**Kick-off: driverless pallet stacker**

Warehouses and small factories want to move pallets between dock, line and low racking at night without a driver. We will build them a driverless forklift truck, 150 a year. We are a plate-fabrication and machining shop: no part may need its own forming die or mould, and welded frames must go together without being forced.

**Work**
- Carry 1,200 kg at a load centre of 600 mm. Set it on a shelf 1.5 m high.
- Pallets are 1,219 by 1,016 mm, entered from the 1,016 side through openings 90 mm high. They have bottom boards.
- Lift laden at 130 mm/s or more. Once clear of the floor, lean the load back 3° and forward 1.5°.
- Travel at 1.6 m/s empty and 1.0 m/s laden, on level indoor floors.
- Stop within 10 mm of the planned place at a pallet.

**Room**
- Doors are 2.6 m high. Keep the truck within 1.1 m wide and 3.3 m long, forks included.
- Unladen mass up to 2,300 kg.

**People**
- Detect a person lying in the path, to ISO 3691-4 (200 mm test body).
- Resist the tipping moment of the rated load at least 1.4 times.
- One person of 100 kg must be able to ride and drive by hand. The step is 270 mm at most, and handholds take 500 N.
- With no power, staff must be able to lower the load and tow the truck.

**Fits with**
- Customers' fork equipment for ISO 2328 class II, 407 mm high.
- Their 24 V chargers, with keyed 350 A connectors.
- Other equipment later: the lifting end must come off the base as one unit.

**Duty**
- Seven hours at a mean draw of 1 kW, then a battery exchange from the side without a crane.

# The design

**Where the weight goes**

The pallet decides the layout. Legs beside it would have (1,100 − 1,016) / 2 = 42 mm each, clearance included, which is too little for a loaded wheel. Legs under the forks would foul the bottom boards. So the truck balances the load behind its front axle.

The fork face lies 183 mm ahead of that axle, so the load acts at 783 mm: 1,200 × 9.81 × 0.783 = 9.2 kNm. I need 1.4 times that, 12.9 kNm. My mass budget is 2,000 kg with its centre about 780 mm behind the axle, which gives 15.3 kNm, or 1.66 times. The battery sits mid-truck and is not enough by itself. Two steel blocks, 200 mm thick and about 245 kg each, hang beside the drive wheel and supply 6.5 kNm of the total. I flame-cut them from plate, since a casting needs a pattern. They rise into the painted chassis from below and hang on three M20 bolts each.

Laden, each front wheel carries about 13.5 kN. It runs on two 6207 bearings and a 35 mm axle held in a 40 mm cheek. The wheel's centre is 48 mm outside the cheek, so the axle sees 13.5 kN × 48 mm / 4,200 mm³ = 154 MPa, about a fifth of the 750 MPa at which quenched and tempered 42CrMo4 yields.

**Reaching the shelf under a 2.6 m door**

A bottom board and a 90 mm opening put the pallet's deck boards near 110 mm, so the forks must pass 1,610 mm. They travel from 50 to 1,650 mm. A two-stage mast would be lower, but it adds rails, rollers and flex. One stage ends at 2,155 mm and passes the door, so I keep one.

A central ram of 50 mm raises two leaf chains over sheaves: 800 mm of stroke gives 1,600 mm of lift. At 160 bar it pushes 31.4 kN, so the carriage gets 15.7 kN. Load and carriage need about 1,390 × 9.81 = 13.6 kN. The pump's 9 L/min over 1,963 mm² moves the forks at 153 mm/s. At the 180 bar relief setting, the barrel's 5 mm wall carries 18 × 60 / (2 × 5) = 108 MPa.

The rails are rolled channel, 103 by 40 mm, with a welded T behind that makes each 2.3 times as stiff. The mast swings on trunnions at 750 mm. Pivoting it at the foot would put the tilt cylinder up where the rider stands. This way the cylinder lies under the platform, 590 mm below the trunnions. Load and carriage ask about 10 kNm, or 17 kN at the cylinder. Its 63 mm bore gives 56 kN at relief pressure, and load-holding valves lock it. The trunnions run in greased bronze bushes in bolted caps, so the mast comes off whole.

Each fork is 75 by 40 mm, and its shank bends at 5.9 kN × 620 mm / 20,000 mm³ = 183 MPa. The sensors need the room under the carriage, so the forks hang 238 mm below its lower bar. Standard forks don't reach that far; these are bent hot from bar to our drawing, with class II hooks.

**One wheel that drives, steers and brakes**

The front wheels have only 100 mm between cheek and skirt, so motors don't fit there. A single steered drive wheel at the back also keeps all three wheels on an uneven floor.

A 2.5 kW motor through 22:1 gives 165 Nm. Laden rolling at 2 % needs 3,200 × 9.81 × 0.02 × 0.125 = 78 Nm. At 3,000 rpm the 250 mm wheel runs at 1.79 m/s.

Turning on the spot is hardest empty, with about 11.3 kN on the wheel. With friction of 0.7 and a 90 mm tread, I estimate 250 Nm. The 400 W motor, a 50:1 gearbox and an 18-to-96 gear pair give 290 Nm. The peak of 580 Nm is 109 Nm at a gearbox good for 120. A separate encoder pinion reads the ring gear itself. The deck is milled after welding, because bearing seat and gearbox bore set the gears' centres.

The motor turns with the wheel, so its leads stand in a free arch, 410 mm long, between a clamp on the motor and one on a fixed post. This needs no slip rings.

**Seeing past a pallet**

The navigation lidar crowns an arch at 2.3 m, above the mast. One safety scanner looks backward under the nose, its plane about 150 mm above the floor. The fork-side one rides under the carriage, its plane 108 mm above the floor. With 40 mm of lift and 0.5° of tilt, the plane is 108 + 40 + 22 = 170 mm high at 2.5 m, still under the test body's 200 mm. A pallet blinds it. So far I only have the safety controller hold forks-first travel to 0.3 m/s when laden, raised or tilted. Long laden runs go hood first. Creeping doesn't spare someone who lies there, so before release two small safety scanners must also go on the chassis's front corners, and a pallet must ride high enough for them to see under it. Their room behind the pallet has to be worked out.

**Frames, rider and battery**

At 150 a year without forming dies, the frames are laser-cut, folded and welded S235, with S355 in mast and supports. Round parts are turned. Motors, gearboxes, valves, sensors and forks are bought.

The lifting end bolts between two 20 mm keels with eight M16 of class 10.9. About 6.4 kNm on each side's four bolts puts 14 kN on the front one, and the weight adds 2 kN: 16 kN in shear. A preload near 120 kN at friction 0.15 holds 18 kN, which is thin, so four 16 mm dowels back it up. But on 18 mm of thread that preload shears the S235 keels at about 150 MPa, and they yield near 130, so the keels must become S355. Shims of 2 mm take up what welding moves.

The rider stands between bulkhead and battery on a switch mat and steers with a sprung head on a tubular arm. The bulkhead's head leans back, which leaves about 25 mm for a finger at full back tilt.

The 450 Ah battery rolls out sideways on eight rollers. Its connector pulls apart by a handle, which also isolates the truck. Power and signal looms run apart under the floor. They lie in slots open below, so they come away with their plugs on. Carriage leads go over the ram in a cable carrier.

**Putting it together and keeping it running**

The chassis is welded, milled and coated first. Then come ballast, front wheels and electronics panel. The drive unit goes up under the deck, and motor and brake come down onto it. Console and arch follow. The bulkhead slides in from the front and is dowelled. The mast, built complete with cylinder and carriage, enters its slots, and the caps close over it. Forks, backrest, covers and battery finish the truck.

With three screws out, each side cover lifts off its three pins. A panel facing the platform opens pump and valves. A knob behind it lowers the load without power, and two red screws release the brake for towing.

A rigid bar pins to a 15 mm eye on the nose, welded level with the deck. Pulling the laden truck away at 2 m/s² takes 3,200 × 2 + 630 = 7.0 kN, which the eye's two 120 mm welds of 4 mm carry at 7 MPa. The steered wheel would keep the angle where it stopped, so the steering motor's upper shaft end is a 12 mm hexagon under the side covers. Through 50 × 96 / 18 = 267:1, the 250 Nm at the wheel is 0.9 Nm at the wrench before losses, and 7.4 turns move the wheel by 10°.

**Against the brief**

- Load of 1,200 kg at 600 mm: lift, forks and tilt are sized for it; proof load to be tested.
- Shelf at 1.5 m: forks reach 1,650 mm, which leaves about 40 mm between pallet and shelf before forks and mast flex; whether that is enough isn't shown until their sag is worked out.
- Lifting speed: met by calculation, 153 mm/s.
- Tilt: met, 4° back and 2° forward, allowed above 150 mm of lift.
- Empty speed: met, 1.79 m/s, with forks low and mast upright.
- Laden speed: met hood first at 1.1 m/s; missed forks first at 0.3 m/s, a limit that can rise once the truck sees under its load and its braking forks first is measured.
- Stopping within 10 mm: to be tested.
- Size: met, 2,358 mm high, 983 mm wide over the backrest's bolts, 3,048 mm long with the towing eye.
- Mass: 2,000 kg by budget; to be weighed.
- Person detection: met by geometry hood first, and forks first while empty, low and upright; missed forks first with a pallet or raised forks, where the truck only creeps at 0.3 m/s.
- Tipping: 1.66 times by budget with the mast upright; 2° forward at full height, a load centred 600 mm above the forks sits 52 mm further out, which leaves about 1.5, too near 1.4 to call met; to be tested, above all at full height.
- Rider: step met at 235 mm; the handhold, a strap 88 mm wide and 6 mm thick, stays under yield at 500 N: pulled at mid-height it bends at 216 MPa at most, and S235 yields at 235.
- Lowering without power: met, once the panel's eight screws are out.
- Towing without power: met by calculation; the brake releases by hand, the nose has an eye for a rigid bar, above the scanner's window, and a wrench on the steering motor sets the wheel for each stretch of the way.
- Class II fork equipment: met for the hooks; missed for customers' standard forks, which drop at most 152 mm below the lower bar and so stop 96 mm above the floor. A lower carriage would take the sensors' room, so before release I need the buyer's answer: may pallets on the floor be left to the truck's own forks?
- Charger connector: met, a keyed SB 350 for 350 A.
- Removable lifting end: missed as drawn; its four dowels are plain pins, flush inside, and the axle cheeks block the front two from behind, so they need pulling threads.
- Seven hours at 1 kW: met; 80 % of 10.8 kWh is 8.6 kWh.
- Side exchange of the battery: met, 400 kg on eight rollers good for 200 kg each.
- Frames joined without force: provided for at the lifting end by its shims; arch and console are drawn with no gap to their posts, and must get one, with shims.

The weak spot is braking. Only the drive wheel brakes, and laden it carries about 460 kg of 3,200. At friction 0.5 that is 0.7 m/s² before weight shifts, which is another reason for the speed limits. Before release the laden stopping distance must be measured both ways and the scanners' fields set to it; if they don't reach, the front wheels need brakes. Also, above about 850 mm of lift the backrest enters the lidar's view; I still have to work out whether the rest of the view places the truck within 10 mm. The model still lacks the two front-corner scanners.

design.py (build123d, millimetres) builds the pieces and their assembly, and ends with product, the parts list, where each made piece names the folder of its shop programs. Part 1 of 6:

FILE: design.py
"""AutoGuide a driverless counterbalanced lift truck.

z is up, the forks point to -y, and the origin lies on the floor under the middle of the load axle.
Flat plates lie in their own XY plane, dimensioned from the truck's datums; round pieces stand on their own Z axis.
"""

from functools import cache
from math import acos, atan2, cos, degrees, hypot, pi, radians, sin, tan

from build123d import *


SIDES = (-1, 1)
UP, DOWN, AHEAD, BACK, ACROSS = (0, 0, 1), (0, 0, -1), (0, -1, 0), (0, 1, 0), (1, 0, 0)
G14, G38, UNF34 = 13.16, 16.66, 19.05  # ISO 228 port G 1/4, ISO 7 port Rp 3/8, SAE valve cavity 3/4-16
PITCH = {3: 0.5, 4: 0.7, 5: 0.8, 6: 1, 8: 1.25, 10: 1.5, 12: 1.75, 16: 2, 20: 2.5, 22: 1.5, 24: 2, G14: 1.337, G38: 1.337, UNF34: 1.588}
CORE = {3: 2.5, 4: 3.3, 5: 4.2, 6: 5, 8: 6.8, 10: 8.5, 12: 10.2, 16: 14, 20: 17.5, G14: 11.8, G38: 15.25, UNF34: 17.5}
CLEAR = {3: 3.4, 4: 4.5, 5: 5.5, 6: 6.6, 8: 9, 10: 11, 12: 13.5, 16: 17.5, 20: 22}
SEAT_FIT, RUBBER_FIT, TREAD_BOND = 0.03, 0.4, 0.1  # interference of bearing seats (N7) and of grommets; bond line under a tread
SHIM = 2  # shims are chosen at assembly, and take up what welding moves
SUNK_D = {6: 13.44}  # ISO 10642 head
RIVET_HOLE = {4: 6, 5: 7, 6: 9}  # for blind rivet nuts
BUTTON_HOLE = 22.5  # IEC 60947-5-1 panel hole


def polar(r, angle, centre=(0, 0)):
    return centre[0] + r * cos(radians(angle)), centre[1] + r * sin(radians(angle))


def circle_of(count, r, first=0, centre=(0, 0)):
    return [polar(r, first + 360 * k / count, centre) for k in range(count)]


def corners(dx, dy, centre=(0, 0)):
    return [(centre[0] + a * dx, centre[1] + b * dy) for a in SIDES for b in SIDES]


# Chassis
HALF, SKIN, SKIN_BEND = 460, 10, 16
INNER = HALF - SKIN
FRONT, NOSE, CORNER = -76, 1730, 130
DECK_TOP, DECK = 400, 20
DECK_LOW = DECK_TOP - DECK
SKIRT_LOW, SILL_TOP, SILL_LOW, FRONT_LOW = 172, 225, 62, 113
SKIRT_STEP = (1073, 1126)
NOSE_WINDOW = (92, 258)
TOW_EYE, TOW_PIN, TOW_Z = (120, 65, 15), (26, 35), DECK_LOW - 2  # width, reach and thickness; bore and its distance from the nose
FLOOR, FRONT_PLATE = 10, 8
FLOOR_LOW = SILL_TOP - FLOOR
WALL_Y, WALL, WALL_HALF, HOOD_SEAT = 985, 10, 420, 958
WALL_BACK = WALL_Y + WALL
KEEL_X, KEEL, CHEEK_X, AXLE_CHEEK, CHEEK_BACK = 272, 20, 310, 40, 100
PARTITION_Y, PARTITION_HALF, PARTITION_TOP = 598, 410, 900
LOOM_X, LOOM_Z, LOOM_Y, LOOM_HOLE, LEAD_HOLE = 120, 165, 1140, 44, 25
MAT_FEED = (-LOOM_X, PARTITION_Y - 60)
FEED = (150, 915)  # battery leads through the firewall
EARTH_STUD, WALL_HOLE = (931, 161), (388, 909)
GUARD_LOW, GUARD_TOP, GUARD_JOINT = 67, 132, 1545
GUARD_ROOT = [(1058, 87), (1058, 168)]
GUARD_LAP = [(1564, 83), (1564, 116)]
BALLAST, BALLAST_X = 200, (202, 436)
BALLAST_BOLTS = [(320, 1130), (360, 1380), (270, 1600)]
SCANNER_Y, SCANNER_Z = 1600, 170
SCANNER_SCREWS, SCANNER_FEED = [(-35, 45), (35, 45)], (0, SCANNER_Y + 55)
HORN_AT, HORN_EARS, HORN_D = (-130, 290), 25, 76
FAN, FAN_AT, FAN_SCREWS, AIR_HOLE, AIR_OUT = (92, 40), (140, 1064), corners(41.25, 41.25), 86, (112, 1660)

# Load wheels
WHEEL_D, WHEEL_W, WHEEL_X, HUB_D, AXLE_D = 150, 88, CHEEK_X + AXLE_CHEEK + 2 * SHIM, 120, 35
WHEEL_Z = WHEEL_D / 2
WHEEL_BEARING = (AXLE_D, 72, 17)  # 6207
AXLE_HEAD, KEEPER = 8, 24

# Drive unit
WHEELBASE, DRIVE_D, DRIVE_W, RIM_D, RIM_WEB = 1350, 250, 90, 190, (-7, 5)
DRIVE_Z = DRIVE_D / 2
STEER = (0, WHEELBASE)
WHEEL_BOLTS = circle_of(5, 45)
SPUR_X, SPUR_RATIO, BEVEL_RATIO = 90, 4, 5.5
MODULE, RING_TEETH, PINION_TEETH, BACKLASH, STEER_RATIO = 3, 96, 18, 0.15, 50
MESH = MODULE * (RING_TEETH + PINION_TEETH) / 2
RING_Z, RING_W, NECK_D, NECK_TOP = 305, 25, 200, 405
SLEW_W, SLEW_MID, SLEW_D, REGISTER = 42, 248, 300, 2
RING_BOLTS, SLEW_BOLTS, MOTOR_BOLTS = circle_of(8, 112, 22.5), circle_of(6, 139), circle_of(4, 91, 45)
MOTOR_D, MOTOR_L, MOTOR_FLANGE, BRAKE_L = 165, 260, 15, 55
BRAKE_BOLTS, ENCODER_BOLTS = circle_of(3, 66, 30), circle_of(2, 35)
RELEASE_SCREWS, RELEASE_L, RELEASE_GAP = circle_of(2, 55), 40, 3
PINION_ANGLE, SENSOR_ANGLE = 270, 52.5
PINION, ANGLE_SENSOR = polar(MESH, PINION_ANGLE, STEER), polar(MESH, SENSOR_ANGLE, STEER)
PINION_Z, PINION_W, PINION_HUB, PINION_BORE, SENSOR_BORE = 303, 30, 18, 22, 10
PINION_TOP, PINION_WASHER, END_PLAY = PINION_Z + PINION_W + PINION_HUB, (32, 5), 0.3
GEARHEAD_L, GEARHEAD_NECK, SENSOR_NECK, STEER_MOTOR_L = 110, 40, 32, 160
WRENCH_END = (12, 15)  # hexagon on the steering motor's upper shaft end: across flats, length
PINION_KEY, SENSOR_KEY = (6, 3.5, 2.8), (3, 1.8, 1.4)  # DIN 6885: width, depth in the shaft, depth in the hub
KEY_Z = (4, 40)
GEARHEAD_BOLTS, STEER_MOTOR_BOLTS = circle_of(4, 48, 45), circle_of(4, 48)
SENSOR_BOLTS = circle_of(2, 36, SENSOR_ANGLE + 90)
STOP_POSTS = [polar(142, 90 + s * 103, STEER) for s in SIDES]
STOP_ARM, STOP_POST, CENTRE_SWITCH_Y = 10, (30, 34), 1515
CENTRE_SCREWS = [(s * 12, CENTRE_SWITCH_Y + 26) for s in SIDES]
TERMINAL_Y, TERMINAL_SCREWS = 118, [(s * 25, NECK_TOP + MOTOR_L - 40) for s in SIDES]
LEAD_CLAMP, LEAD_EARS, LEAD_PLATE, LEAD_CLAMP_Z = (108, 25, 24), 46, 5, 762
LEAD_WAYS = {"U": (-14, 10), "V": (0, 10), "W": (14, 10), "brake": (-28, 5), "traction encoder": (26, 5), "safety encoder": (35, 5)}  # place in the clamps, diameter
LEAD_POST, LEAD_POST_X, LEAD_POST_Y, LEAD_FOOT, LEAD_LOOP = 6, (-130, -70), 1212, 40, 410
LEAD_POST_SCREWS = [(sum(LEAD_POST_X) / 2 + s * 18, LEAD_POST_Y - 26) for s in SIDES]

# Hood, console and control arm
HOOD_X, HOOD_FRONT, HOOD_BACK, HOOD_CORNER, HOOD_IN = 435, 1090, 1660, 97, 172
SHEET, HOOD_EAVE, HOOD_SLOPE = 2, 900, 50
HOOD_TOP = HOOD_SEAT + SHEET
HOOD_SCREWS = [(192, y) for y in (1130, 1300, 1480)]
COVER_BAND, COVER_PLATE, COVER_FOOT_Z, COVER_PIN, COVER_HOLE = 36, 3, DECK_TOP + 3, (12, 20), 18
COVER_INSET = SHEET + COVER_BAND / 2
COVER_PINS = [(HOOD_X - COVER_INSET, HOOD_FRONT + 40), (HOOD_X - COVER_INSET, HOOD_BACK - 130), (HOOD_IN + 43, HOOD_BACK - COVER_INSET)]
PULL, PULL_AT, PULL_RIM = (37, 60), (1125, 838), 4
HOOD_STOP, HOOD_START, HOOD_SONAR, CORNER_LAMP_Z, CORNER_LAMP_EARS = (330, 1469), (330, 1385), (255, 830), 835, 45
RAIL, RAIL_X, POST = 12, (145, 209), 20
LID, LID_DOUBLER = 5, 10
LID_SCREWS = [(s * 157, y) for s in SIDES for y in (1040, 1240, 1440)]
CONSOLE_HALF, CHEEK, CONSOLE_FRONT, CONSOLE_BACK, CONSOLE_EAVE, CONSOLE_TOP = 169, 3, 1470, 1708, 922, 1103
CONSOLE_RIDGE = CONSOLE_BACK - (CONSOLE_TOP - CONSOLE_EAVE)
CONSOLE_SCREWS = [(CONSOLE_FRONT + 20, z) for z in (470, 870)]
SERVICE_SOCKET, TILLER_SOCKET = (1575, 1003), (-110, 1040)
KEY_SWITCH = (110, 1040)
SCREEN, DISPLAY_SCREWS = (256, 176), corners(137, 80)
TILLER_Y, TILLER_Z, TILLER_TUBE, TILLER_WALL = 1320, 1045, 60, 3
TILLER_TAIL, TILLER_RISE, TILLER_BEND, TILLER_R, TILLER_FEEDS = 35, 5, 48, 200, (120, 225)
BOSS, LUG, LUG_R, INDEX = 20, 10, 48, (0, -30)
TILLER_SCREWS, HEAD_SCREWS = corners(74, 32, (0, TILLER_Y)), corners(33, 44)
COLLAR, HEAD_BASE = 12, 14
HEAD_PIVOT, HEAD_TURN, HEAD_PIN = (44, 60), 60, (30, 6)

# Arch
ARCH_Y, ARCH_W, ARCH_DEEP, ARCH_WALL, ARCH_R, ARCH_MITRE = 1035, 50, 100, 3, 5, 22.5
ARCH_X, ARCH_KNEE, ARCH_RISE = WALL_HALF + ARCH_W / 2, 1965, 238
ARCH_CROWN, CROWN_HALF = ARCH_KNEE + ARCH_RISE, ARCH_X - ARCH_RISE
ARCH_TOP, SHOULDER_L = ARCH_CROWN + ARCH_W / 2, hypot(ARCH_RISE, ARCH_RISE)
ARCH_BOLTS, ARCH_FEED, ACCESS = (473, 650, 827), 905, 25
SPOT_Z, SPOT_SHELF, SPOT_X, SPOT_BOLTS = 1216, 1164, -360, (-24, 24)
SPOT_FEED, SLEEVE = SPOT_Z + 70, (7, 10, ARCH_W - ARCH_WALL)
ANTENNA_Z, ANTENNA_EARS, SIDE_SENSOR_Z, SIDE_SENSOR_EARS, SPARE_Z = 1246, 76, 1092, 55, 1883
SIDE_SENSOR = (146, 42, 27)
SIDE_SENSOR_SCREWS = [((x, SIDE_SENSOR[1] / 2, 19), BACK) for x in (-11, 61)]
LIDAR_PLATE, LIDAR_BOLTS, LIDAR_SCREWS, LEVEL_SCREWS = 12, corners(92, 30), corners(63, 38), corners(100, 41)
CROWN_FEED = 22
LAMP_L, LAMP_W, LAMP_EARS, LAMP_SHIFT = 220, 76, 80, 10

# Battery and electronics
BATTERY, BATTERY_Y = (800, 325, 592), 817.5
BED, BED_ROLLER, BED_FLANGE, BED_WINDOW, BED_EARS = 6, (40, 60), 2, (52, 74), 47
BED_ROLLERS = [(x, BATTERY_Y + s * 100) for s in SIDES for x in (-360, -120, 120, 360)]
BED_SCREWS = [(x, y + s * BED_EARS) for x, y in BED_ROLLERS for s in SIDES]
BATTERY_TOP, TERMINALS, BOOT = SILL_TOP + BED + BATTERY[2], [(-280, 60), (-235, 60)], (32, 20)
RETAINER, BATTERY_PLAY, BATTERY_STOP_Z, HOLD_DOWN, HOLD_DOWN_GAP = 20, 5, (250, 770), (80, 10, 500), 3
RETAINER_SCREWS = [(424, BATTERY_Y + s * 110) for s in SIDES]
CONNECTOR, CONNECTOR_LAP, PLUG_AT, PLUG_EARS, POLE_PITCH = (108, 70, 33), 32, (-60, 900), 14, 32  # each half of an SB 350 battery connector
PANEL, PANEL_HALF, PANEL_Z, PANEL_RAIL = 8, 385, (420, 880), 10
PANEL_Y = WALL_BACK + PANEL_RAIL + PANEL
PANEL_SCREWS = [(x, z) for z in (PANEL_Z[0] + 14, PANEL_Z[1] - 14) for x in (-370, 0, 370)]
UNITS = {  # centre on the panel, width, height, depth
    "Traction controller": ((230, 525), 180, 140, 60), "Pump controller": ((-230, 525), 180, 140, 60), "Steering controller": ((-230, 670), 160, 100, 45),
    "Converter": ((250, 670), 130, 90, 40), "Computer": ((-225, 800), 200, 110, 70), "Safety controller": ((285, 795), 100, 100, 90),
    "Network switch": ((-50, 795), 46, 100, 80), "Contactor": ((60, 670), 60, 90, 60), "Main fuse": ((FEED[0], 795), 40, 100, 30),
    "Steering fuse": ((-60, 670), 30, 80, 25), "Control fuse": ((50, 795), 30, 80, 25), "Pump fuse": ((0, 596), 100, 40, 30)}
UNIT_SCREWS = [(x + s * (w / 2 + 8), z) for (x, z), w, _, _ in UNITS.values() for s in SIDES]
BOARD, BOARD_AT, BOARD_HOLES, BOARD_GAP, PILLAR_THREAD = (160, 80, 1.6), (0, 525), corners(75, 35) + [(0, 35), (0, -35)], 8, 6
BOARD_PLUGS = {"supply": (58, 24), "commands": (0, 24), "brake": (-56, -24), "valves": (0, -24)}
PLUG_HIGH = 7.7

# Bulkhead and mast supports
SUPPORT = 20
SUPPORT_TAIL, TILT_BEAM = 469, 40
BEAM_LOOM_Z, LOOM_STRAP, LOOM_EARS = FRONT_LOW + LOOM_HOLE / 2, (90, 36, 3), 34
SUPPORT_OUT = KEEL_X - SHIM
SUPPORT_X = SUPPORT_OUT - SUPPORT
BULK_FRONT, BULK_BACK, HEAD_LOW, HEAD_TOP, HEAD_HALF, HEAD_FLOOR, BULK_PANEL = 103, 195, 1137, 1345, 320, 12, 3
BULK_MID, BULK_FACE = (BULK_FRONT + BULK_BACK) / 2, BULK_BACK - BULK_PANEL
HEAD_LEAN = 15  # leaves 25 for a finger (ISO 13854) behind the mast at full back tilt
HEAD_SLOPE = HEAD_LEAN / (HEAD_TOP - HEAD_LOW)
HATCH, HATCH_X, HATCH_SCREWS = (218, 186), -162, corners(99, 82)
STRAP_X, STRAP, STRAP_KNEE, STRAP_FOOT = 366, 6, 1075, 308
SUPPORT_BOLTS, SUPPORT_DOWELS, SUPPORT_DOWEL = [(y, 165) for y in (-30, 130, 290, 385)], [(y, 165) for y in (20, 338)], 16
HEAD_STOP, HEAD_START, HEAD_FEED = (BULK_MID, 1268), (BULK_MID, 1208), (-215, BULK_MID)
BULK_SCREWS = [(s * (SUPPORT_X + SUPPORT / 2), z) for s in SIDES for z in (290, 480, 830, 1070)]
END_SCREWS = [(BULK_MID + s * 36, HEAD_LOW + HEAD_FLOOR / 2) for s in SIDES]
WINDOW_Z, BACK_PAD, KNEE_PAD, KNEE_AT = (1000, 1115), (580, 180, 10), (130, 260, 10), (195, 650)
GUARD_GLASS = (490, 140, 4)  # keeps the rider's hands from the mast
MAT, MAT_Y, SWITCH_MAT = (800, 375, 6), 394, 4
SHELF_Z, SHELF, PUMP, PUMP_Z = 245, 10, (110, 131), 521
TANK, PUMP_W, PUMP_L, PUMP_MOTOR_L = (170, 104, 260), 104, 60, 220
PUMP_FACE, PUMP_BRACKET, PUMP_EARS, PUMP_THREAD = PUMP[1] - PUMP_W / 2, 15, 41, 18  # the power pack's two M10, 82 apart
PUMP_BOLTS = [(PUMP[0] + s * PUMP_EARS, PUMP_Z + PUMP_L / 2) for s in SIDES]
INTERFACE_AT, POWER_AT = (-176, 140), (-224, 140)
INTERFACE, INTERFACE_EARS, INTERFACE_WINDOW, INTERFACE_PLUG = (76, 44, 40), 30, (30, 40), (40, 44, 50)
MANIFOLD, MANIFOLD_AT, VALVE_PITCH = (170, 60, 95), (-115, 790), 36
LOWER_X, *TILT_X, LIFT_X = [k * VALVE_PITCH / 2 for k in (3, 1, -1, -3)]
CAVITY_SEAT, CAVITY_THREAD, CAVITY_CHAMBER, CAVITY_NOSE, CAVITY_PORTS = (20.6, 2.6), 13.5, 20, 10, (17.3, 29.8)  # SAE size 08 cartridge cavities
CARTRIDGE_THREAD, SEAT_MOUTH = 10.5, 21.8
SPOT_FACE, PORT_THREAD = (25, 1), 13  # ISO 1179-1 ports G 1/4
TWO_WAY, THREE_WAY = [(12.7, 30, 26.5)], [(15.87, 34, 22.9), (14.27, 43.5, 39)]  # each sealing bore: diameter, depth, depth of its O-ring
COLLAR_RING, LAND_RINGS, LAND_CORD = (16.36, 2.21), {12.7: 9.25, 15.87: 12.42, 14.27: 10.82}, 1.78  # AS568 908, 012, 014 and 013
LOWER_TOP = MANIFOLD[2] + CAVITY_PORTS[0] - CAVITY_PORTS[1]
PRESSURE_Z, RETURN_Z = (MANIFOLD[2] - depth for depth in CAVITY_PORTS)
GALLERY, WORK_Z, LINK_Z, ELBOW = 7.5, 41, 22, (17, 26)
PORTS = {  # mouth and way in
    "pressure": ((-MANIFOLD[0] / 2, 0, PRESSURE_Z), ACROSS), "return": ((MANIFOLD[0] / 2, 0, RETURN_Z), (-1, 0, 0)), "sensor": ((MANIFOLD[0] / 2, 0, LINK_Z), (-1, 0, 0)), "lift": ((LIFT_X, 0, 0), UP),
    **{f"tilt {k}": ((x, -MANIFOLD[1] / 2, WORK_Z), BACK) for k, x in enumerate(TILT_X, 1)}}
CAVITIES = [(LOWER_X, LOWER_TOP, TWO_WAY, LINK_Z), *[(x, MANIFOLD[2], THREE_WAY, WORK_Z - GALLERY / 2 - 1) for x in TILT_X], (LIFT_X, MANIFOLD[2], TWO_WAY, LINK_Z)]  # place, face, bores, end of the nose's drilling
MANIFOLD_SCREWS = [(s * VALVE_PITCH, 65) for s in SIDES]
VALVE_BAR, VALVE_BAR_Y, VALVE_BAR_Z = (10, 45), BULK_FACE - 6, MANIFOLD_AT[1] + MANIFOLD_SCREWS[0][1]

# Mast
MAST_Y, MAST_X, CHANNEL, FLANGE, WEB, MAST_LOW, MAST_TOP = -40, 225, 103, 40, 12, 120, 2155
MAST_BACK, MAST_MID = MAST_Y + CHANNEL / 2, MAST_X - FLANGE / 2
RIB, RIB_FLANGE = (12, 25), 12
RIB_BACK, TIE_HALF = MAST_BACK + RIB[1] + RIB_FLANGE, MAST_MID - RIB[0] / 2
TIE, LOW_TIE_TOP, MID_TIE_Z, TOP_TIE = 25, 320, 870, 30
TIE_WEB = (15, 80)
TRUNNION_Z, TRUNNION_D, CAP_LEAN, DOUBLER, CAP, BUSH_D = 750, 40, 17, 10, 20, 46
CAP_BOLTS, DOUBLER_BOLTS = corners(24, 33), [(72, 58), (-24, 58), (-24, -58), (30, -58)]
CAP_DOWELS, CAP_DOWEL, TRUNNION_PILOT = [(0, s * 36) for s in SIDES], 10, 20
TRUNNION_PLAY = 0.4  # lets the journals lean in their bushes as the mast flexes
CAP_HALF = (38, 47)
GREASE_GROOVE = (3, 0.6)
RAIL_HOLES = [1574 + 202 * k for k in range(3)]
TILT_Z, TILT_PIN_D, EYE, TILT_LUG, LUG_REACH = 160, 25, 30, 15, 44
TILT_BUSH_D, TILT_HEAD, TILT_KEEPER, TILT_RELIEF = 28, (56, 5), (-21, 0), 2
TILT_BASE_Y, TILT_ROD_Y = SUPPORT_TAIL - TILT_BEAM - LUG_REACH, MAST_BACK + TIE + LUG_REACH
CAMERA_X, CAMERA_Y, CAMERA_Z = 10, 65, 2195
CAMERA_FEET = [(CAMERA_X + 28, y) for y in (95, 145)]
RIB_CABLE, CLIP_Z = (-219, 26), (1050, 1450, 1850)
WIRE_AT, HOME_AT, TILT_SENSOR_AT = (113, 220), (-162, 180), (-100, 290)

# Lift
LIFT, RAM_D, BARREL_D, BARREL_BORE, COLLAR_D = 1600, 50, 70, 60, 84
BASE_L, SPIGOT, PISTON_L, COLLAR_TOP, COLLAR_L, GLAND_L, GLAND_NOSE = 40, 8, 25, 1215, 40, 24, 22
BARREL_LOW = LOW_TIE_TOP + BASE_L
RAM_LOW, RAM_TOP, CROSSHEAD_TOP = BARREL_LOW + SPIGOT + PISTON_L, 1280, 1372
GLAND_BOLTS, BLEED_Z, PISTON_SEAT = circle_of(6, 36), 13, 15.5
PISTON_PILOT, WIPER_GROOVE, SEAL_GROOVE = (30, 5), (56, 17, 21), (58, 4, 12)
SHEAVE_Z, CHAIN_X, CHAIN_R, CHAIN_D, CHAIN_PITCH = 1315, 50, 45, 15, 15.875  # BL534 leaf chain
CROSSHEAD, SOCKET, SHEAVE_BEARING, SHEAVE_TREAD, PIN_SEAT = (68, 60), 15, (25, 47, 30), 22, 26
SHEAVE_RING, SHEAVE_LIP, GUARD_HALF = 29, 3, 76  # the bearing is an SL04 5005 PP
CLAMP_X, ANCHOR_GAP, ANCHOR_LUG_Z, ANCHOR_LUG = 52, 32, 330, 20
ANCHOR_STEM, SPLIT_PIN_Z = 95, -89
CARRIER_X, CARRIER_Y, CARRIER_Z, CARRIER_ENDS, CARRIER_PLATE = 97, -35, 1374, (1130, 540), 10

# Carriage and forks: ISO 2328 class II
BAR_BACK, BAR, BAR_HIGH, BAR_HALF, BAR_LOW, CARRIAGE_HIGH = -105, 38, 105, 475, 248, 407
BAR_FRONT, BAR_TOP = BAR_BACK - BAR, BAR_LOW + CARRIAGE_HIGH
LIP, LIP_HIGH, NOTCH, NOTCH_DEEP, NOTCH_PITCH = 16, 13, 16, 8, 82
PLATE_X, PLATE, ROLLER_Z, ROLLER, ROLLER_GAP = 150, 25, (165, 485), (35, 78.3, 20), 9  # rollers are sold in steps, and chosen to the channel
ROLLER_TREAD, PAD_STEM, PAD_SHIM, TOP_STOP, TOP_STOP_SCREWS = 26, 20, 1, (70, 26, 25), (-20, 20)
PLATE_HALF, TOP_STOP_GAP, HOME_GAP = 35, 1, 2
TOP_STOP_Z = ROLLER_Z[1] + LIFT + TOP_STOP_GAP + (ROLLER[1] + TOP_STOP[1]) / 2
HOME_REACH = MAST_BACK + TIE - (MAST_Y + PLATE_HALF + HOME_GAP)
FORK_X, FORK_W, FORK, FORK_LOW, HOOK_LOW, HOOK_TOP, HOOK_W = 3 * NOTCH_PITCH, 75, 40, 10, 615, 703, 120
FORK_L, FORK_TIP = 1070, (15, 60)
FORK_FACE, HOOK_PLAY, HOOK_DROP, HOOK_CATCH = BAR_FRONT - FORK, 0.5, 0.8, 11
HOOK_LIP, NOTCHES = BAR_FRONT + LIP + HOOK_PLAY, [k * NOTCH_PITCH for k in range(-5, 6)]
LOCK_Y = (BAR_FRONT + HOOK_LIP) / 2
LOCK_WELL, LOCK_BODY, LOCK_CATCH = (80, 36, 18), (24, 24), 6
FORK_STOPS = [(s * 95, LIP + (BAR - LIP) / 2) for s in SIDES]  # keep the forks off the sensors
REST, REST_DEEP, REST_Y, REST_LOW, REST_TOP, REST_R, REST_MID = 10, 70, -135, 243, 1440, 20, 812
REST_BOLTS, SLAT, SLAT_PITCH = (BAR_LOW + 47, BAR_TOP - 56), (8, 60), 164
HANGER, HANGER_SCREWS = 8, [(28, 272), (72, 272)]
PALLET_CAMERA_AT, FORK_SCANNER_AT, TIP_SCANNER_AT = (-48, 162), (-48, 78), (78, 130)
SENSOR_EARS, SENSOR_DEEP, CAMERA_W, TIP_SCANNER_W, TIP_SCANNER_TOP = 25, 52, 148, 76, 33
CAMERA_LID_SCREWS = [((x, y, SENSOR_DEEP), UP) for x, y in corners(65, 30)] + [((-CAMERA_W / 2, 0, 8), (-1, 0, 0))]
TIP_SCANNER_SCREWS = [((s * 16, TIP_SCANNER_TOP, 42), BACK) for s in SIDES]


# Features that many pieces share

def outline(*points, plane=Plane.XY):
    """A sketch through the corners (u, v); (u, v, r) is a rounded corner."""
    with BuildSketch(plane) as sketch:
        Polygon(*[p[:2] for p in points], align=None)
        for p in points:
            if len(p) > 2:
                fillet(sketch.vertices().sort_by_distance((*p[:2], 0))[0], p[2])
    return sketch.sketch


def rectangle(u0, u1, v0, v1, r=0, plane=Plane.XY):
    return outline(*[(u, v, r) if r else (u, v) for u, v in ((u0, v0), (u1, v0), (u1, v1), (u0, v1))], plane=plane)


def symmetric(*half):
    """The corners of a right half, followed by their mirror images."""
    return [*half, *[(-p[0], *p[1:]) for p in reversed(half)]]


def profile(*points):
    """A half section through (diameter, z), to be revolved about Z."""
    return outline(*[(d / 2, z) for d, z in points], plane=Plane.XZ)


def folded(path, t, r, plane=Plane.XY):
    """The section of a sheet t thick that lies to the left of the path, bent with the inside radius r."""
    ways = [(Vector(b) - Vector(a)).normalized() for a, b in zip(path, path[1:])]
    near, far = [], []
    for point, a, b in zip(path, [ways[0], *ways], [*ways, ways[-1]]):
        shift = Vector(-a.Y - b.Y, a.X + b.X) * (t / (1 + a.dot(b)))
        turn = a.cross(b).Z
        radii = [(), ()] if abs(turn) < 1e-9 else [(r + t,), (r,)][::1 if turn > 0 else -1]
        near.append((*point, *radii[0]))
        far.append((point[0] + shift.X, point[1] + shift.Y, *radii[1]))
    return outline(*near, *reversed(far), plane=plane)


def face(origin, way):
    """The plane through a point that looks along way; its first axis is X, or Y where it looks along X."""
    return Plane(origin, x_dir=(0, 1, 0) if abs(way[0]) > 0.999 else (1, 0, 0), z_dir=way)


def studs(points, d, length, plane=Plane.XY, mode=Mode.ADD):
    with Locations(plane), Locations(*points):
        Cylinder(d / 2, length, align=(Align.CENTER, Align.CENTER, Align.MIN), mode=mode)


def holes(points, d, depth, plane=Plane.XY):
    """Holes from the plane along its normal; one at a thread's major diameter is tapped."""
    studs(points, d, depth, plane, Mode.SUBTRACT)


def tapped(origin, way, size, depth):
    """A blind thread, drilled three pitches deeper."""
    holes([(0, 0)], size, depth, face(origin, way))
    holes([(0, 0)], CORE[size], depth + 3 * PITCH[size], face(origin, way))


def block(x0, x1, y0, y1, z0, z1, r=0, mode=Mode.ADD):
    extrude(rectangle(x0, x1, y0, y1, r, Plane.XY.offset(z0)), z1 - z0, mode=mode)


def round_bar(d, z0, z1, mode=Mode.ADD):
    studs([(0, 0)], d, z1 - z0, Plane.XY.offset(z0), mode)


def hexagon(across, z0, z1, mode=Mode.ADD):
    extrude(outline(*circle_of(6, across / 2 / cos(pi / 6)), plane=Plane.XY.offset(z0)), z1 - z0, mode=mode)


def teeth(count):
    """A 20 degree involute spur gear with a tooth on +X."""
    pitch, angle = MODULE * count / 2, radians(20)
    base, root, tip = pitch * cos(angle), pitch - 1.25 * MODULE, pitch + MODULE
    involute = lambda a: tan(a) - a
    half = lambda r: degrees((pi * MODULE / 2 - BACKLASH) / (2 * pitch) + involute(angle) - involute(acos(min(base / r, 1))))
    start = max(base, root)
    flank = [start + (tip - start) * f for f in (0, 0.1, 0.3, 0.65, 1)]
    step = 360 / count
    with BuildLine() as tooth:
        for s in SIDES:
            points = [polar(r, s * half(r)) for r in flank]
            ThreePointArc(*points[:3])
            ThreePointArc(*points[2:])
            if start > root:
                Line(polar(root, s * half(start)), points[0])
        ThreePointArc(*[polar(tip, s * half(tip)) for s in (-1, 0, 1)])
        ThreePointArc(polar(root, half(start)), polar(root, step / 2), polar(root, step - half(start)))
    with BuildSketch() as gear:
        add(Face(Wire([edge.rotate(Axis.Z, k * step) for k in range(count) for edge in tooth.edges()])))
    return gear.sketch


def leaning(points):
    """Points about a trunnion, turned with its slot, as (y, z) of the truck."""
    return [polar(hypot(u, v), degrees(atan2(v, u)) + CAP_LEAN, (MAST_Y, TRUNNION_Z)) for u, v in points]


# Chassis

SKIRT_PLAN = [(HALF, FRONT), (HALF, NOSE - CORNER), (HALF - CORNER, NOSE), (0, NOSE)]


def make_left_skirt():
    """Sill, skirt and half of the nose in one plate."""
    with BuildPart() as skirt:
        extrude(folded(SKIRT_PLAN, SKIN, SKIN_BEND), DECK_TOP)
        extrude(outline((FRONT, FRONT_LOW), (-64, FRONT_LOW, 3), (-62, 53, 20), (3, 53, 20), (30, 104, 8), (52, SILL_LOW, 6), (SKIRT_STEP[0], SILL_LOW, 6),
                        (SKIRT_STEP[1], SKIRT_LOW, 10), (NOSE, SKIRT_LOW), (NOSE, DECK_TOP), (WALL_Y, DECK_TOP), (WALL_Y, SILL_TOP, 5), (FRONT, SILL_TOP), plane=Plane.YZ), HALF, mode=Mode.INTERSECT)
        block(0, NOSE_WINDOW[0], NOSE - SKIN, NOSE, SKIRT_LOW, NOSE_WINDOW[1], mode=Mode.SUBTRACT)
        holes(GUARD_ROOT, CLEAR[8], SKIN, Plane.YZ.offset(INNER))
        holes([EARTH_STUD], 10, SKIN, Plane.YZ.offset(INNER))
    return skirt.part


def make_right_skirt():
    return mirror(make_left_skirt(), Plane.YZ)


def make_floor():
    with BuildPart() as floor:
        extrude(outline(*symmetric((KEEL_X, BULK_BACK + 1), (KEEL_X, FRONT + FRONT_PLATE), (INNER, FRONT + FRONT_PLATE), (INNER, WALL_Y))), FLOOR)
        holes([(s * STRAP_FOOT, BULK_MID) for s in SIDES], 8, FLOOR)
        holes([(s * x, y) for s in SIDES for x, y in RETAINER_SCREWS], 10, FLOOR)
        holes([MAT_FEED], LEAD_HOLE, FLOOR)
        with BuildSketch(), Locations(*BED_ROLLERS):
            RectangleRounded(*BED_WINDOW, 3)
        extrude(amount=FLOOR, mode=Mode.SUBTRACT)
        holes(BED_SCREWS, 5, FLOOR)
    return floor.part


def make_front_plate():
    with BuildPart() as plate:
        extrude(rectangle(0, INNER - KEEL_X, FRONT_LOW, SILL_TOP), FRONT_PLATE)
    return plate.part


def make_keel():
    """Stiffens the floor, and is the face that the attachment bolts to."""
    with BuildPart() as keel:
        extrude(rectangle(FRONT + FRONT_PLATE, WALL_Y, FRONT_LOW, FLOOR_LOW), KEEL)
        holes(SUPPORT_BOLTS, 16, KEEL)
        holes(SUPPORT_DOWELS, SUPPORT_DOWEL + 0.02, KEEL)
    return keel.part


def make_axle_cheek():
    with BuildPart() as cheek:
        extrude(outline((FRONT + FRONT_PLATE, FRONT_LOW + 10), (-34, FRONT_LOW + 10, 10), (-34, 41, 33), (32, 41, 25), (CHEEK_BACK, 150, 10), (CHEEK_BACK, FLOOR_LOW), (FRONT + FRONT_PLATE, FLOOR_LOW)), AXLE_CHEEK)
        holes([(0, WHEEL_Z)], AXLE_D, AXLE_CHEEK)
        holes([(KEEPER, WHEEL_Z)], 6, AXLE_CHEEK)
    return cheek.part


def make_wheel_web():
    """With the front plate, carries the wheel's overhang from the cheek into the keel and the skirt."""
    with BuildPart() as web:
        extrude(rectangle(0, INNER - KEEL_X - KEEL, FRONT_LOW, FLOOR_LOW), WALL)
    return web.part


def make_firewall():
    with BuildPart() as wall:
        extrude(outline(*symmetric((INNER, SILL_LOW), (INNER, DECK_TOP), (WALL_HALF, DECK_TOP), (WALL_HALF, HOOD_SEAT))), WALL)
        holes([(s * LOOM_X, LOOM_Z) for s in SIDES] + [FEED], LOOM_HOLE, WALL)
        holes([(PLUG_AT[0] + s * PLUG_EARS, PLUG_AT[1]) for s in SIDES], 6, WALL)
        holes([(s * WALL_HOLE[0], WALL_HOLE[1]) for s in SIDES], 6, WALL)
    return wall.part


def make_deck():
    """The slewing bearing's seat and the bores for gearhead and encoder are cut in one set-up after welding, and fix the mesh of the steering gears."""
    with BuildPart() as deck:
        inset = SKIN * tan(pi / 8)
        extrude(outline(*symmetric((INNER, WALL_BACK), (INNER, NOSE - CORNER - inset, SKIN_BEND), (HALF - CORNER - inset, NOSE - SKIN, SKIN_BEND))), DECK)
        holes([STEER], SLEW_MID + 4, DECK)
        holes([(x, WHEELBASE + y) for x, y in SLEW_BOLTS], CLEAR[10], DECK)
        holes([STEER], SLEW_D, REGISTER)
        holes([PINION], GEARHEAD_NECK, DECK)
        holes([ANGLE_SENSOR], SENSOR_NECK, DECK)
        holes([(PINION[0] + x, PINION[1] + y) for x, y in GEARHEAD_BOLTS] + CENTRE_SCREWS + LEAD_POST_SCREWS, 6, DECK)
        holes([(s * x, y) for s in SIDES for x, y in COVER_PINS], 8, DECK)
        holes([(ANGLE_SENSOR[0] + x, ANGLE_SENSOR[1] + y) for x, y in SENSOR_BOLTS], 6, DECK)
        holes(STOP_POSTS, 10, DECK)
        holes([(s * x, y) for s in SIDES for x, y in BALLAST_BOLTS], CLEAR[20], DECK)
        holes([(s * x, y) for s in SIDES for x, y in (FAN_AT, AIR_OUT)], AIR_HOLE, DECK)
        holes([(s * FAN_AT[0] + x, FAN_AT[1] + y) for s in SIDES for x, y in FAN_SCREWS], 4, DECK)
        holes([(s * LOOM_X, LOOM_Y) for s in SIDES], LOOM_HOLE, DECK)
        holes([SCANNER_FEED], LEAD_HOLE, DECK)
    return deck.part


def make_arch_post():
    with BuildPart() as post:
        extrude(rectangle(WALL_BACK, ARCH_Y + ARCH_DEEP / 2, DECK_TOP, HOOD_SEAT), POST)
        holes([(ARCH_Y, z) for z in ARCH_BOLTS], 12, POST)
        holes([(ARCH_Y, ARCH_FEED)], LEAD_HOLE, POST)
    return post.part


def make_hood_post():
    with BuildPart() as post:
        extrude(rectangle(CONSOLE_FRONT, CONSOLE_FRONT + 40, DECK_TOP, HOOD_SEAT - RAIL), POST)
        holes(CONSOLE_SCREWS, CLEAR[6], POST)
    return post.part


def make_hood_rail():
    with BuildPart() as rail:
        extrude(outline((RAIL_X[0], WALL_BACK), (RAIL_X[1], WALL_BACK), (RAIL_X[1], CONSOLE_FRONT + 40), (CONSOLE_HALF + 1, CONSOLE_FRONT + 40), (CONSOLE_HALF + 1, CONSOLE_FRONT - 2, 3), (RAIL_X[0], CONSOLE_FRONT - 2)), RAIL)
        holes(HOOD_SCREWS + [p for p in LID_SCREWS if p[0] > 0], 6, RAIL)
    return rail.part


def make_panel_rail():
    with BuildPart() as rail:
        extrude(rectangle(-PANEL_HALF, PANEL_HALF, -15, 15), PANEL_RAIL)
        holes([(x, 0) for x, _ in PANEL_SCREWS[:3]], 6, PANEL_RAIL)
    return rail.part


def make_partition():
    """Between the battery and the rider, with two hand slots."""
    with BuildPart() as plate:
        extrude(outline(*symmetric((PARTITION_HALF, SILL_TOP), (PARTITION_HALF, PARTITION_TOP, 6))), WALL)
        for s in SIDES:
            extrude(rectangle(s * 305 - 55, s * 305 + 55, PARTITION_TOP - 72, PARTITION_TOP - 36, 6), WALL, mode=Mode.SUBTRACT)
    return plate.part


def make_roller_cradle():
    """Hangs in a window of the floor."""
    with BuildPart() as cradle:
        (w, deep), (d, length) = BED_WINDOW, BED_ROLLER
        block(-30, 30, -BED_EARS - 8, BED_EARS + 8, 0, BED_FLANGE, 4)
        block(1 - w / 2, w / 2 - 1, 1 - deep / 2, deep / 2 - 1, BED - d, 0, 3)
        block(-d / 2 - 1, d / 2 + 1, -length / 2 - 0.5, length / 2 + 0.5, BED - d, BED_FLANGE, mode=Mode.SUBTRACT)
        studs([(0, BED - d / 2)], 12, length + 2, Plane.XZ.offset(-length / 2 - 1))
        holes([(0, s * BED_EARS) for s in SIDES], CLEAR[5], BED_FLANGE)
    return cradle.part


def make_hold_down():
    """Over the battery's rim: it can neither hop its retainers nor tip."""
    return flat_bar(*HOLD_DOWN)


def make_battery_stop():
    """On the partition, at the battery's foot and top, with a lead-in at each end."""
    with BuildPart() as stop:
        half, edge = HOLD_DOWN[2] / 2, BATTERY_Y - BATTERY[1] / 2 - BATTERY_PLAY
        extrude(outline(*symmetric((half, PARTITION_Y), (half, edge - 20, 5), (half - 60, edge, 20))), WALL)
    return stop.part


def make_battery_retainer():
    with BuildPart() as bar:
        extrude(rectangle(BATTERY[0] / 2 + 1, INNER - 3, BATTERY_Y - 150, BATTERY_Y + 150, 4), RETAINER)
        holes(RETAINER_SCREWS, CLEAR[10], RETAINER)
    return bar.part


def make_scanner_hanger():
    """Also screens the steering gears from the window in the nose."""
    with BuildPart() as plate:
        extrude(rectangle(7 - BALLAST_X[0], BALLAST_X[0] - 7, SCANNER_Z + 10, DECK_LOW), WALL)
        holes([(x, SCANNER_Z + z) for x, z in SCANNER_SCREWS], CLEAR[6], WALL)
        holes([(HORN_AT[0] + s * HORN_EARS, HORN_AT[1]) for s in SIDES], CLEAR[5], WALL)
    return plate.part


def make_ballast_plate():
    """Raised into the coated chassis, where it hangs under the deck on three M20, clear of skirt and firewall. Tapped in both faces, so that it serves either side."""
    with BuildPart() as plate:
        inner, outer = BALLAST_X
        extrude(outline((inner, WALL_BACK + 15, 10), (outer, WALL_BACK + 15, 10), (outer, NOSE - CORNER - 12, 10), (HALF - CORNER - 12, NOSE - 24, 10), (inner, NOSE - 24, 10)), BALLAST)
        for p in BALLAST_BOLTS:
            tapped((*p, 0), UP, 20, 36)
            tapped((*p, BALLAST), DOWN, 20, 36)
    return plate.part


def make_fan():
    """With its filter mat and finger guard; it blows toward -Z."""  # the blades are left out
    with BuildPart() as fan:
        w, high = FAN
        block(-w / 2, w / 2, -w / 2, w / 2, 0, high, 5)
        revolve(profile((38, 0), (AIR_HOLE, 0), (AIR_HOLE, high - 2), (38, high - 2)), Axis.Z, mode=Mode.SUBTRACT)
        for d in (40, 56, 72):
            revolve(profile((d, 0), (d + 12, 0), (d + 12, high), (d, high)), Axis.Z, mode=Mode.SUBTRACT)
        block(-w / 2, w / 2, -2, 2, high - 6, high)
        block(-2, 2, -w / 2, w / 2, high - 6, high)
        holes(FAN_SCREWS, CLEAR[4], high)
    return fan.part


def make_horn():
    with BuildPart() as horn:
        revolve(profile((0, 0), (HORN_D, 0), (HORN_D, 32), (HORN_D - 8, 36), (56, 36), (24, 24), (0, 24)), Axis.Z)
        holes([(s * HORN_EARS, 0) for s in SIDES], 5, 12)
    return horn.part


def make_towing_eye():
    """Level with the deck, which takes the pull behind the nose."""
    with BuildPart() as eye:
        (w, reach, t), (d, out) = TOW_EYE, TOW_PIN
        extrude(outline(*symmetric((w / 2, NOSE), (w / 4, NOSE + reach, 28))), t)
        holes([(0, NOSE + out)], d, t)
    return eye.part


def make_guard_side():
    with BuildPart() as bar:
        root = GUARD_ROOT[0][0]
        extrude(outline((root - 22, GUARD_LOW), (NOSE - CORNER - 16, GUARD_LOW), (NOSE - CORNER - 16, GUARD_TOP), (root + 22, GUARD_TOP, 8), (root + 22, 186, 5), (root - 22, 186, 5)), SKIN)
        holes(GUARD_ROOT + GUARD_LAP, 8, SKIN)
    return bar.part


def make_guard_nose():
    with BuildPart() as bar:
        extrude(folded(symmetric((HALF, GUARD_JOINT), *SKIRT_PLAN[1:3]), SKIN, SKIN_BEND, Plane.XY.offset(GUARD_LOW)), GUARD_TOP - GUARD_LOW)
        holes(GUARD_LAP, CLEAR[8], 2 * HALF, Plane.YZ.offset(-HALF))
    return bar.part


# Load wheels

def make_load_axle():
    with BuildPart() as axle:
        d, end = AXLE_D - 0.02, INNER - CHEEK_X - 2.5
        revolve(profile((0, -AXLE_HEAD), (59, -AXLE_HEAD), (60, -AXLE_HEAD + 0.5), (60, 0), (d, 0), (d, end - 1), (d - 2, end), (0, end)), Axis.Z)
        holes([(KEEPER, 0)], CLEAR[6], AXLE_HEAD, Plane.XY.offset(-AXLE_HEAD))
    return axle.part


def make_load_hub():
    with BuildPart() as hub:
        seat, wide = WHEEL_BEARING[1] - SEAT_FIT, WHEEL_BEARING[2]
        revolve(profile((seat + 1, 0), (HUB_D - 2, 0), (HUB_D, 1), (HUB_D, WHEEL_W - 1), (HUB_D - 2, WHEEL_W), (seat + 1, WHEEL_W), (seat, WHEEL_W - 0.5), (seat, WHEEL_W - wide),
                        (64, WHEEL_W - wide), (64, wide), (seat, wide), (seat, 0.5)), Axis.Z)
    return hub.part


def spacer(bore, d, length):
    with BuildPart() as ring:
        revolve(profile((bore + 1, 0), (d, 0), (d, length), (bore + 1, length), (bore, length - 0.5), (bore, 0.5)), Axis.Z)
    return ring.part


def make_wheel_spacer():
    return spacer(AXLE_D + 0.3, 45, WHEEL_W - 2 * WHEEL_BEARING[2])


def make_outer_spacer():
    return spacer(AXLE_D + 0.3, 45, INNER - WHEEL_X - WHEEL_W - 0.3)


def make_tyre(bore, d, wide):
    with BuildPart() as tyre:
        revolve(outline((bore / 2, 0), (d / 2, 0, 6), (d / 2, wide, 6), (bore / 2, wide), plane=Plane.XZ), Axis.Z)
    return tyre.part


# Drive unit

def make_drive_rim():
    with BuildPart() as rim:
        w, (a, b), dish = DRIVE_W / 2, RIM_WEB, RIM_D - 24
        revolve(profile((dish, -w), (RIM_D - 2, -w), (RIM_D, 1 - w), (RIM_D, w - 1), (RIM_D - 2, w), (dish, w), (dish, b), (51, b), (50, b - 0.5), (50, a), (dish, a)), Axis.Z)
        holes(WHEEL_BOLTS, CLEAR[12], b - a, Plane.XY.offset(a))
    return rim.part


def output_shaft(play=0):
    """Wheel flange, shaft and the blank of the crown wheel."""
    with BuildPart() as shaft:
        revolve(profile((0, -3), (49.95, -3), (49.95, RIM_WEB[1]), (120, RIM_WEB[1]), (120, 20), (45 + play, 20), (45 + play, 60 - play), (143 + 9 * play, 60 - play), (143 + 9 * play, 75.5 + 150 * play),
                        (104, 79 + 130 * play), (45 + play, 79 + 130 * play), (45 + play, 128 + play), (0, 128 + play)), Axis.Z)
        holes(WHEEL_BOLTS, 12, 15, Plane.XY.offset(RIM_WEB[1]))
    return shaft.part


def lay_shaft(play=0):
    """The blanks of spur wheel and bevel pinion."""
    with BuildPart() as shaft:
        revolve(profile((0, 177), (20 + play, 177), (27 + play, 196.5), (27 + play, 266 - play), (143 + 15 * play, 266 - play), (143 + 15 * play, 288 + play), (25 + play, 288 + play), (25 + play, 292 + play), (0, 292 + play)), Axis.Z)
    return shaft.part


def input_shaft(play=0):
    with BuildPart() as shaft:
        revolve(profile((0, 266 - play), (36.5 + 15 * play, 266 - play), (36.5 + 15 * play, 288 + play), (30 + play, 288 + play), (30 + play, NECK_TOP - 5 + 25 * play), (0, NECK_TOP - 5 + 25 * play)), Axis.Z)
        if not play:
            hexagon(17, NECK_TOP - 35, NECK_TOP, Mode.SUBTRACT)
    return shaft.part


def make_drive_gearbox():
    """A bought unit."""  # teeth, bearings and oil seals are left out
    with BuildPart() as case:
        axle = Plane.YZ.shift_origin((0, 0, DRIVE_Z))
        studs([(0, 0)], 90, 29, axle.offset(23))
        studs([(0, 0)], 165, 86, axle.offset(52))
        studs([(SPUR_X + 2, 0)], 70, 135, Plane.XY.offset(DRIVE_Z))
        studs([(SPUR_X, 0)], 160, 38, Plane.XY.offset(258))
        round_bar(120, 258, 285)
        round_bar(250, 285, RING_Z)
        round_bar(NECK_D - 0.1, RING_Z, NECK_TOP)
        revolve(profile((50, RING_Z + 10), (160, RING_Z + 10), (160, NECK_TOP), (50, NECK_TOP)), Axis.Z, mode=Mode.SUBTRACT)
        add([axle * output_shaft(0.2), Pos(SPUR_X, 0) * lay_shaft(0.2), input_shaft(0.2)], mode=Mode.SUBTRACT)
        holes(RING_BOLTS, 10, 15, Plane.XY.offset(RING_Z - 15))
        holes(MOTOR_BOLTS, 8, 25, Plane.XY.offset(NECK_TOP - 25))
    return case.part


def make_ring_gear():
    with BuildPart() as gear:
        extrude(teeth(RING_TEETH), RING_W)
        revolve(profile((0, 0), (NECK_D + 2, 0), (NECK_D, 1), (NECK_D, RING_W - 0.5), (NECK_D + 1, RING_W), (0, RING_W)), Axis.Z, mode=Mode.SUBTRACT)
        holes(RING_BOLTS, CLEAR[10], RING_W)
    return gear.part


def pinion(bore, key):
    """Keyed, and drawn against its shaft's shoulder by an end screw."""
    with BuildPart() as gear:
        top, (wide, _, deep) = PINION_W + PINION_HUB, key
        extrude(teeth(PINION_TEETH), PINION_W)
        round_bar(38, PINION_W, top)
        revolve(profile((0, 0), (bore, 0), (bore, top - 0.5), (bore + 1, top), (0, top)), Axis.Z, mode=Mode.SUBTRACT)
        block(0, bore / 2 + deep, -wide / 2, wide / 2, 0, top, mode=Mode.SUBTRACT)
    return gear.part


def make_steering_pinion():
    return pinion(PINION_BORE, PINION_KEY)


def make_pinion_washer():
    with BuildPart() as washer:
        d, t = PINION_WASHER
        revolve(profile((CLEAR[6], 0), (d, 0), (d, t), (SUNK_D[6], t), (CLEAR[6], t - (SUNK_D[6] - CLEAR[6]) / 2)), Axis.Z)
    return washer.part

def pinion_seat(bore, key, screw):
    """The end of a shaft that carries a pinion, from the deck's top."""
    low, (wide, deep, _) = PINION_Z - DECK_TOP, key
    round_bar(bore - 0.02, low + END_PLAY, PINION_TOP - DECK_TOP)
    block(bore / 2 - deep, bore, -wide / 2, wide / 2, low + KEY_Z[0], low + KEY_Z[1], mode=Mode.SUBTRACT)
    round_bar(screw, low, low + 3 * screw, Mode.SUBTRACT)


def make_encoder_pinion():
    return pinion(SENSOR_BORE, SENSOR_KEY)


def make_slewing_ring(bore, d, bolts, hole):
    with BuildPart() as ring:
        revolve(profile((bore, 0), (d, 0), (d, SLEW_W), (bore, SLEW_W)), Axis.Z)
        holes(bolts, hole, SLEW_W)
    return ring.part


def make_stator(d, length, flange, bolts, size, shaft):
    """A motor's frame with its flange."""
    with BuildPart() as motor:
        round_bar(d, 0, length)
        round_bar(2 * hypot(*bolts[0]) + 2 * size + 1, 0, flange)
        round_bar(d * 0.56 + 1, 25, length - 25, Mode.SUBTRACT)
        round_bar(shaft + 0.1, 0, length, Mode.SUBTRACT)
        holes(bolts, CLEAR[size], flange)
    return motor.part


def make_rotor(d, length, shaft, tail, drive, reach, wrench=()):
    """wrench: a hexagon on the far end, to turn it by hand."""
    with BuildPart() as rotor:
        round_bar(d * 0.56, 25.2, length - 25.2)
        round_bar(shaft, 0, length + tail)
        hexagon(drive + 0.02, -reach, 0)
        if wrench:
            hexagon(wrench[0], length, length + wrench[1])
    return rotor.part


def make_traction_stator():
    with BuildPart() as motor:
        add(make_stator(MOTOR_D, MOTOR_L, MOTOR_FLANGE, MOTOR_BOLTS, 8, 25))
        block(-40, 40, 70, TERMINAL_Y, MOTOR_L - 75, MOTOR_L - 10, 6)
        holes([(x, z - NECK_TOP) for x, z in TERMINAL_SCREWS], 6, 14, Plane.XZ.offset(-TERMINAL_Y))
        holes(BRAKE_BOLTS, 6, 15, Plane.XY.offset(MOTOR_L - 15))
    return motor.part


def make_brake():
    """Its two release screws, turned in, draw the armature off the disc so that a dead truck can be towed."""  # armature and springs are left out
    with BuildPart() as brake:
        revolve(profile((25.2, 0), (150, 0), (150, 8), (144, 8), (144, 20), (150, 20), (150, BRAKE_L), (25.2, BRAKE_L), (25.2, 16), (116, 16), (116, 8), (25.2, 8)), Axis.Z)
        holes(BRAKE_BOLTS, CLEAR[6], BRAKE_L)
        holes(RELEASE_SCREWS, 6, RELEASE_L, Plane.XY.offset(BRAKE_L - RELEASE_L))
        holes(ENCODER_BOLTS, 4, 10, Plane.XY.offset(BRAKE_L - 10))
    return brake.part


def make_brake_disc():
    with BuildPart() as disc:
        revolve(profile((25, 8.3), (114, 8.3), (114, 15.7), (25, 15.7)), Axis.Z)
    return disc.part


def make_encoder(bolts, size, bore, deep):
    with BuildPart() as encoder:
        round_bar(58, 0, 42)
        studs(bolts, 16, 4)
        holes(bolts, CLEAR[size], 4)
        round_bar(bore, 0, deep, Mode.SUBTRACT)
    return encoder.part


def make_angle_encoder():
    """Its neck centres it in the deck, and bears the shaft close to the pinion."""
    with BuildPart() as encoder:
        neck = PINION_TOP + 2 - DECK_TOP
        add(make_encoder(SENSOR_BOLTS, 6, 14.1, 20.2))
        revolve(profile((14.1, neck), (SENSOR_NECK - 2, neck), (SENSOR_NECK - 0.05, neck + 1), (SENSOR_NECK - 0.05, 0), (14.1, 0)), Axis.Z)
    return encoder.part


def make_encoder_shaft():
    with BuildPart() as shaft:
        round_bar(14, PINION_TOP - DECK_TOP, 20)
        pinion_seat(SENSOR_BORE, SENSOR_KEY, 4)
    return shaft.part


def make_gearhead():
    """Its neck centres it in the deck, and bears the shaft close to the pinion."""
    with BuildPart() as case:
        neck = PINION_TOP + 2 - DECK_TOP
        revolve(profile((0, neck), (GEARHEAD_NECK - 2, neck), (GEARHEAD_NECK - 0.05, neck + 1), (GEARHEAD_NECK - 0.05, 0), (0, 0)), Axis.Z)
        round_bar(80, 0, GEARHEAD_L)
        round_bar(109, 0, 10)
        studs(STEER_MOTOR_BOLTS, 18, 14, Plane.XY.offset(GEARHEAD_L - 14))
        revolve(profile((0, neck), (25.1, neck), (25.1, 30), (62, 30), (62, 90), (20.1, 90), (20.1, GEARHEAD_L), (0, GEARHEAD_L)), Axis.Z, mode=Mode.SUBTRACT)
        holes(GEARHEAD_BOLTS, CLEAR[6], 10)
        holes(STEER_MOTOR_BOLTS, 6, 14, Plane.XY.offset(GEARHEAD_L - 14))
    return case.part


def make_gearhead_output():
    with BuildPart() as shaft:
        top = PINION_TOP - DECK_TOP
        revolve(profile((0, top), (25, top), (25, 30.2), (60, 30.2), (60, 60), (0, 60)), Axis.Z)
        pinion_seat(PINION_BORE, PINION_KEY, 6)
    return shaft.part


def make_gearhead_input():
    with BuildPart() as sun:
        revolve(profile((0, 60.5), (60, 60.5), (60, 89.8), (20, 89.8), (20, GEARHEAD_L - 1), (0, GEARHEAD_L - 1)), Axis.Z)
        hexagon(10, GEARHEAD_L - 20, GEARHEAD_L, Mode.SUBTRACT)
    return sun.part


def make_key(bore, size):
    with BuildPart() as key:
        wide, deep, _ = size
        block(bore / 2 - deep, bore / 2 - deep + wide, -wide / 2, wide / 2, *KEY_Z)
    return key.part


def make_lead_clamp():
    """Two screws draw it shut on the leads of motor, brake and encoder."""
    with BuildPart() as clamp:
        w, high, deep = LEAD_CLAMP
        add(make_case(w, high, deep, LEAD_EARS, CLEAR[5]))
        for x, d in LEAD_WAYS.values():
            holes([(x, deep / 2)], d + 0.2, high, Plane.XZ.offset(-high / 2))
    return clamp.part


def make_lead_bracket():
    """On the motor's terminal box: holds the turning end of the leads' loop."""
    with BuildPart() as plate:
        half, low, top = LEAD_CLAMP[0] / 2, TERMINAL_SCREWS[0][1] - 15, LEAD_CLAMP_Z + LEAD_CLAMP[1] / 2
        extrude(outline(*symmetric((36, low, 4), (36, top - 60, 10), (half, top - 30, 10), (half, top, 4))), LEAD_PLATE)
        holes(TERMINAL_SCREWS, CLEAR[6], LEAD_PLATE)
        holes([(s * LEAD_EARS, LEAD_CLAMP_Z) for s in SIDES], 5, LEAD_PLATE)
    return plate.part
